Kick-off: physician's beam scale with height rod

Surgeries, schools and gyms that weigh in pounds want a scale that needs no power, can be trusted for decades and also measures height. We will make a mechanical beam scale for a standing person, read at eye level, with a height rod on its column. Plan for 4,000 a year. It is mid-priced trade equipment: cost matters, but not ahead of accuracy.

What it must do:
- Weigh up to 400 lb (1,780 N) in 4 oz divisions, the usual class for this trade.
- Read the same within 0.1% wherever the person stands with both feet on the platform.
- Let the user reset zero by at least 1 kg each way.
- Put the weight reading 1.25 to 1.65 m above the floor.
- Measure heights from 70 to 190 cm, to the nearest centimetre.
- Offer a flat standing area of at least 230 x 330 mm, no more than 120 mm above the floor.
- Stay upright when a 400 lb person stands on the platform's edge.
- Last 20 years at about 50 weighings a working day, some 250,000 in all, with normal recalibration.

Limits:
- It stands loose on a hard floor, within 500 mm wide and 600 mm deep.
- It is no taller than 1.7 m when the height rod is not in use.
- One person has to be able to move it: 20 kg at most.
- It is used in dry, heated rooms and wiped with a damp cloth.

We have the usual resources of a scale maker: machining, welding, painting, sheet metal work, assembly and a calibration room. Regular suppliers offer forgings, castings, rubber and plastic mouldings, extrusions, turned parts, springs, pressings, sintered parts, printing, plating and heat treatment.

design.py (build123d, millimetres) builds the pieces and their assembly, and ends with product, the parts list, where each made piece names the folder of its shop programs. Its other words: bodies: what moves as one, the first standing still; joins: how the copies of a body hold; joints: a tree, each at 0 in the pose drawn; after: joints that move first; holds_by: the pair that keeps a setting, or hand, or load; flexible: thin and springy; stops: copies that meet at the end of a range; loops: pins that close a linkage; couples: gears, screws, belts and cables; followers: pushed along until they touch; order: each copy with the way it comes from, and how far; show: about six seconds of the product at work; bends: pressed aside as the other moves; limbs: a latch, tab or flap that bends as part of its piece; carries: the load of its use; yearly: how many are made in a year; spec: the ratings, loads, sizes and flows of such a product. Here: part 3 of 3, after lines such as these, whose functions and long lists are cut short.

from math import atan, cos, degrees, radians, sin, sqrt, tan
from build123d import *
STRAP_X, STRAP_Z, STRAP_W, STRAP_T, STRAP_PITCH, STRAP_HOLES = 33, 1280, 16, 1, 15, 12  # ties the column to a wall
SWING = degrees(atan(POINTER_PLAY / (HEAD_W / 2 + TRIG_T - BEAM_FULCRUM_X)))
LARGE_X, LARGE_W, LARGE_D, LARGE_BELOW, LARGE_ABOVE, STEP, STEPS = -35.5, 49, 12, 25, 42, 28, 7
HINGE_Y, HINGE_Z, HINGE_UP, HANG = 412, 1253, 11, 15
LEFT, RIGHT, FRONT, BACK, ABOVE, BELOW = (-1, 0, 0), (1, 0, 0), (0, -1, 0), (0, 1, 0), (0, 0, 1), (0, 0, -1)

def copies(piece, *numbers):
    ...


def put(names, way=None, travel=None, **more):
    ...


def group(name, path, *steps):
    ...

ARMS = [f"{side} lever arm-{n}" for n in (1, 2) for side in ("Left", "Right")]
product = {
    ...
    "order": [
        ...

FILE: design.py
        put(copies("Foot", 1, 2, 3, 4, 5), BELOW, 15),

        *group("column", [[0, 0, 120]],
               *group("column and head", None, put("Head-1"), put(["Shelf yoke-1", "Nut plate-1"], BELOW, 80), put("Column-1", BELOW, 80)),
               put(copies("Clinch nut", 1, 2), BACK, 80), put("Clinch nut-3", path=[[0, -8, 0], [-STRAP_X, 0, 0], [0, 80, 0]]),
               *group("beam", [[0, 0, 30]], put("Beam-1"), put("Beam yoke-1", BELOW, 70), put(copies("Pivot", 15, 16), FRONT, 35),
                      put(["Upper strip-1", "Lower strip-1"], FRONT, 10), put(["Upper strip-2", "Lower strip-2"], BACK, 10),
                      *group("large poise front", [[0, -20, 0]], put("Large poise front-1"), put("Trim weight-1", BACK, 15)),
                      *group("small poise front", [[0, -20, 0]], put("Small poise front-1"), put("Small trim weight-1", BACK, 15)),
                      put(["Poise spring-1", "Poise spring-2"], BACK, 15), put(["Large poise back-1", "Small poise back-1"], BACK, 20), put(copies("Poise screw", 1, 2, 3, 4), BACK, 20),
                      put("Zero weight-1", path=[[0, 0, 12.5], [0, -30, 0]]), put("Zero spring-1", LEFT, 20), put("Zero screw-1", LEFT, 110), put("Retaining ring-1", ABOVE, 10)),
               put("Trig loop-1", RIGHT, 15), put(copies("Trig loop screw", 1, 2), RIGHT, 15),
               *group("shelf lever", [[0, 0, 2.7], [-102, 0, 0], [0, 0, -80]], put("Shelf lever-1"), put(copies("Pivot", 12, 13, 14), FRONT, 35)),
               put(copies("Yoke screw", 1, 2), BELOW, 80),
               put("Beam hanger side-1", path=[[0, -6.5, 0], [0, 0, 40], [0, -30, 0]]), put("Standoff-1", BACK, 40), put("Short screw-1", FRONT, 30),
               put("Beam hanger side-2", path=[[0, 6.5, 0], [0, 0, 40], [0, 30, 0]]), put("Short screw-2", BACK, 30),
               # The rod is set to length on the bench, and hung in through the column's open back
               *group("draft rod", [[0, 0, 2.7], [12, 0, 0], [0, 0, -65], [-12, 0, 0], [0, 60, 0]], put("Draft rod-1"), put("Rod nut-1", ABOVE, 20), put("Rod stirrup-1", ABOVE, 20), put("Lock nut-1", ABOVE, 40))),
        put(copies("Toothed washer", 1, 2), FRONT, 15), put(copies("Column screw", 1, 2), FRONT, 20),
        put(copies("Toothed washer", 3, 4, 5, 6), BACK, 15), put(copies("Column screw", 3, 4, 5, 6), BACK, 20),
        # From below, the long lever hooks on to its two horns and the draft rod, and the short lever on to its horns and the long lever
        *group("long lever", [[0, 0, 3.5], [0, 13.5, 0], [0, 0, -80]], put("Lever tail-1"), put(ARMS[0], LEFT, 20), put(ARMS[1], RIGHT, 20), put("Lever tie-1", ABOVE, 30),
               put(copies("Pivot", 1, 5, 9, 11), LEFT, 35), put(copies("Pivot", 2, 6), RIGHT, 35), put(copies("Hanger", 1, 2) + ["Nose hanger-1"], path=[[0, 0, -2.7], [0, -12, 0], [0, 0, 45]])),
        *group("short lever", [[0, 0, 2.8], [0, -13.5, 0], [0, 0, -80]], put("Lever nose-1"), put(ARMS[2], RIGHT, 20), put(ARMS[3], LEFT, 20), put("Lever tie-2", ABOVE, 30),
               put(copies("Pivot", 3, 7, 10), RIGHT, 35), put(copies("Pivot", 4, 8), LEFT, 35),
               put(copies("Hanger", 3, 4), path=[[0, 0, -2.7], [0, 12, 0], [0, 0, 45]]), put("Centre hanger-1", path=[[0, 0, -2.7], [0, -30, 0]])),
        put(copies("Base post screw", 1, 2), ABOVE, 20), put(copies("Large washer", 5, 6), BELOW, 16), put(copies("Base post", 1, 2), BELOW, 16), put(copies("Check plate", 1, 2), BELOW, 16),
        put(copies("Large washer", 3, 4), BELOW, 14), put(copies("Post nut", 3, 4), BELOW, 14),
        *group("platform", [[0, 0, 60]], put("Platform-1"), put(copies("Stiffener", 1, 2), BELOW, 30), put(copies("Platform bearing", 1, 2, 3, 4), BELOW, 30)),
        put(copies("Platform post screw", 1, 2), ABOVE, 45), put(copies("Platform post", 1, 2), BELOW, 45), put(copies("Large washer", 1, 2), BELOW, 16), put(copies("Post nut", 1, 2), BELOW, 16),
        put("Mat-1", ABOVE, 30),
        put("Beam cover-1", path=[[0, 0, 4.8], [0, -35, 0]]), put("Beam cover-2", path=[[0, 0, 4.8], [0, 35, 0]]),
        put("Wall strap-1", BACK, 15), put("Mounting screw-3", BACK, 15),
        put(copies("Mounting screw", 1, 2), FRONT, 15),
        *group("height rod", [[0, 0, 12], [0, -30, 0]], put("Outer rod-1"), put("Rod spring-1", ABOVE, 110), put(copies("Rivet", 1, 2), BACK, 10),
               put(copies("Rod bracket", 1, 2), BACK, 15), put(copies("Bracket screw", 1, 2, 3, 4) + ["End screw-1"], BACK, 25),
               *group("inner rod", [[0, 0, 1000]], put("Inner rod-1"), *group("slider", [[0, 0, 110]], put("Slider-1"), put("Slider spring-1", LEFT, 10), put("Level screw-1", ABOVE, 20)),
                      put("Stop screw-1", BACK, 10), put("Stop nut-1", path=[[0, -4.7, 0], [0, 0, -25]]), put("Rod cap-1", ABOVE, 20)),
               put("End screw-2", BACK, 10), put("Hinge washer-1", RIGHT, 10), put("Headpiece-1", RIGHT, 35), put("Hinge washer-2", RIGHT, 10), put("Hinge screw-1", RIGHT, 30),
               put("Hinge washer-3", LEFT, 12), put("Disc spring-1", LEFT, 10), put("Hinge nut-1", LEFT, 10)),
    ],
    "show": [
        {"move": {"beam": -SWING}, "seconds": 0.4},
        {"move": {"large poise": 3 * STEP}, "seconds": 0.9},
        {"move": {"small poise": 200}, "seconds": 1},
        {"move": {"beam": SWING / 2}, "seconds": 0.4},
        {"move": {"beam": 0}, "seconds": 0.4},
        {"move": {"headpiece": 90 - HANG}, "seconds": 0.9},
        {"move": {"inner rod": 600}, "seconds": 1.6},
    ],
    "carries": [{"on": ["Mat-1"], "newtons": 1780}],
    "spec": {"size": [None, None, 1500], "grams": 14000},
}
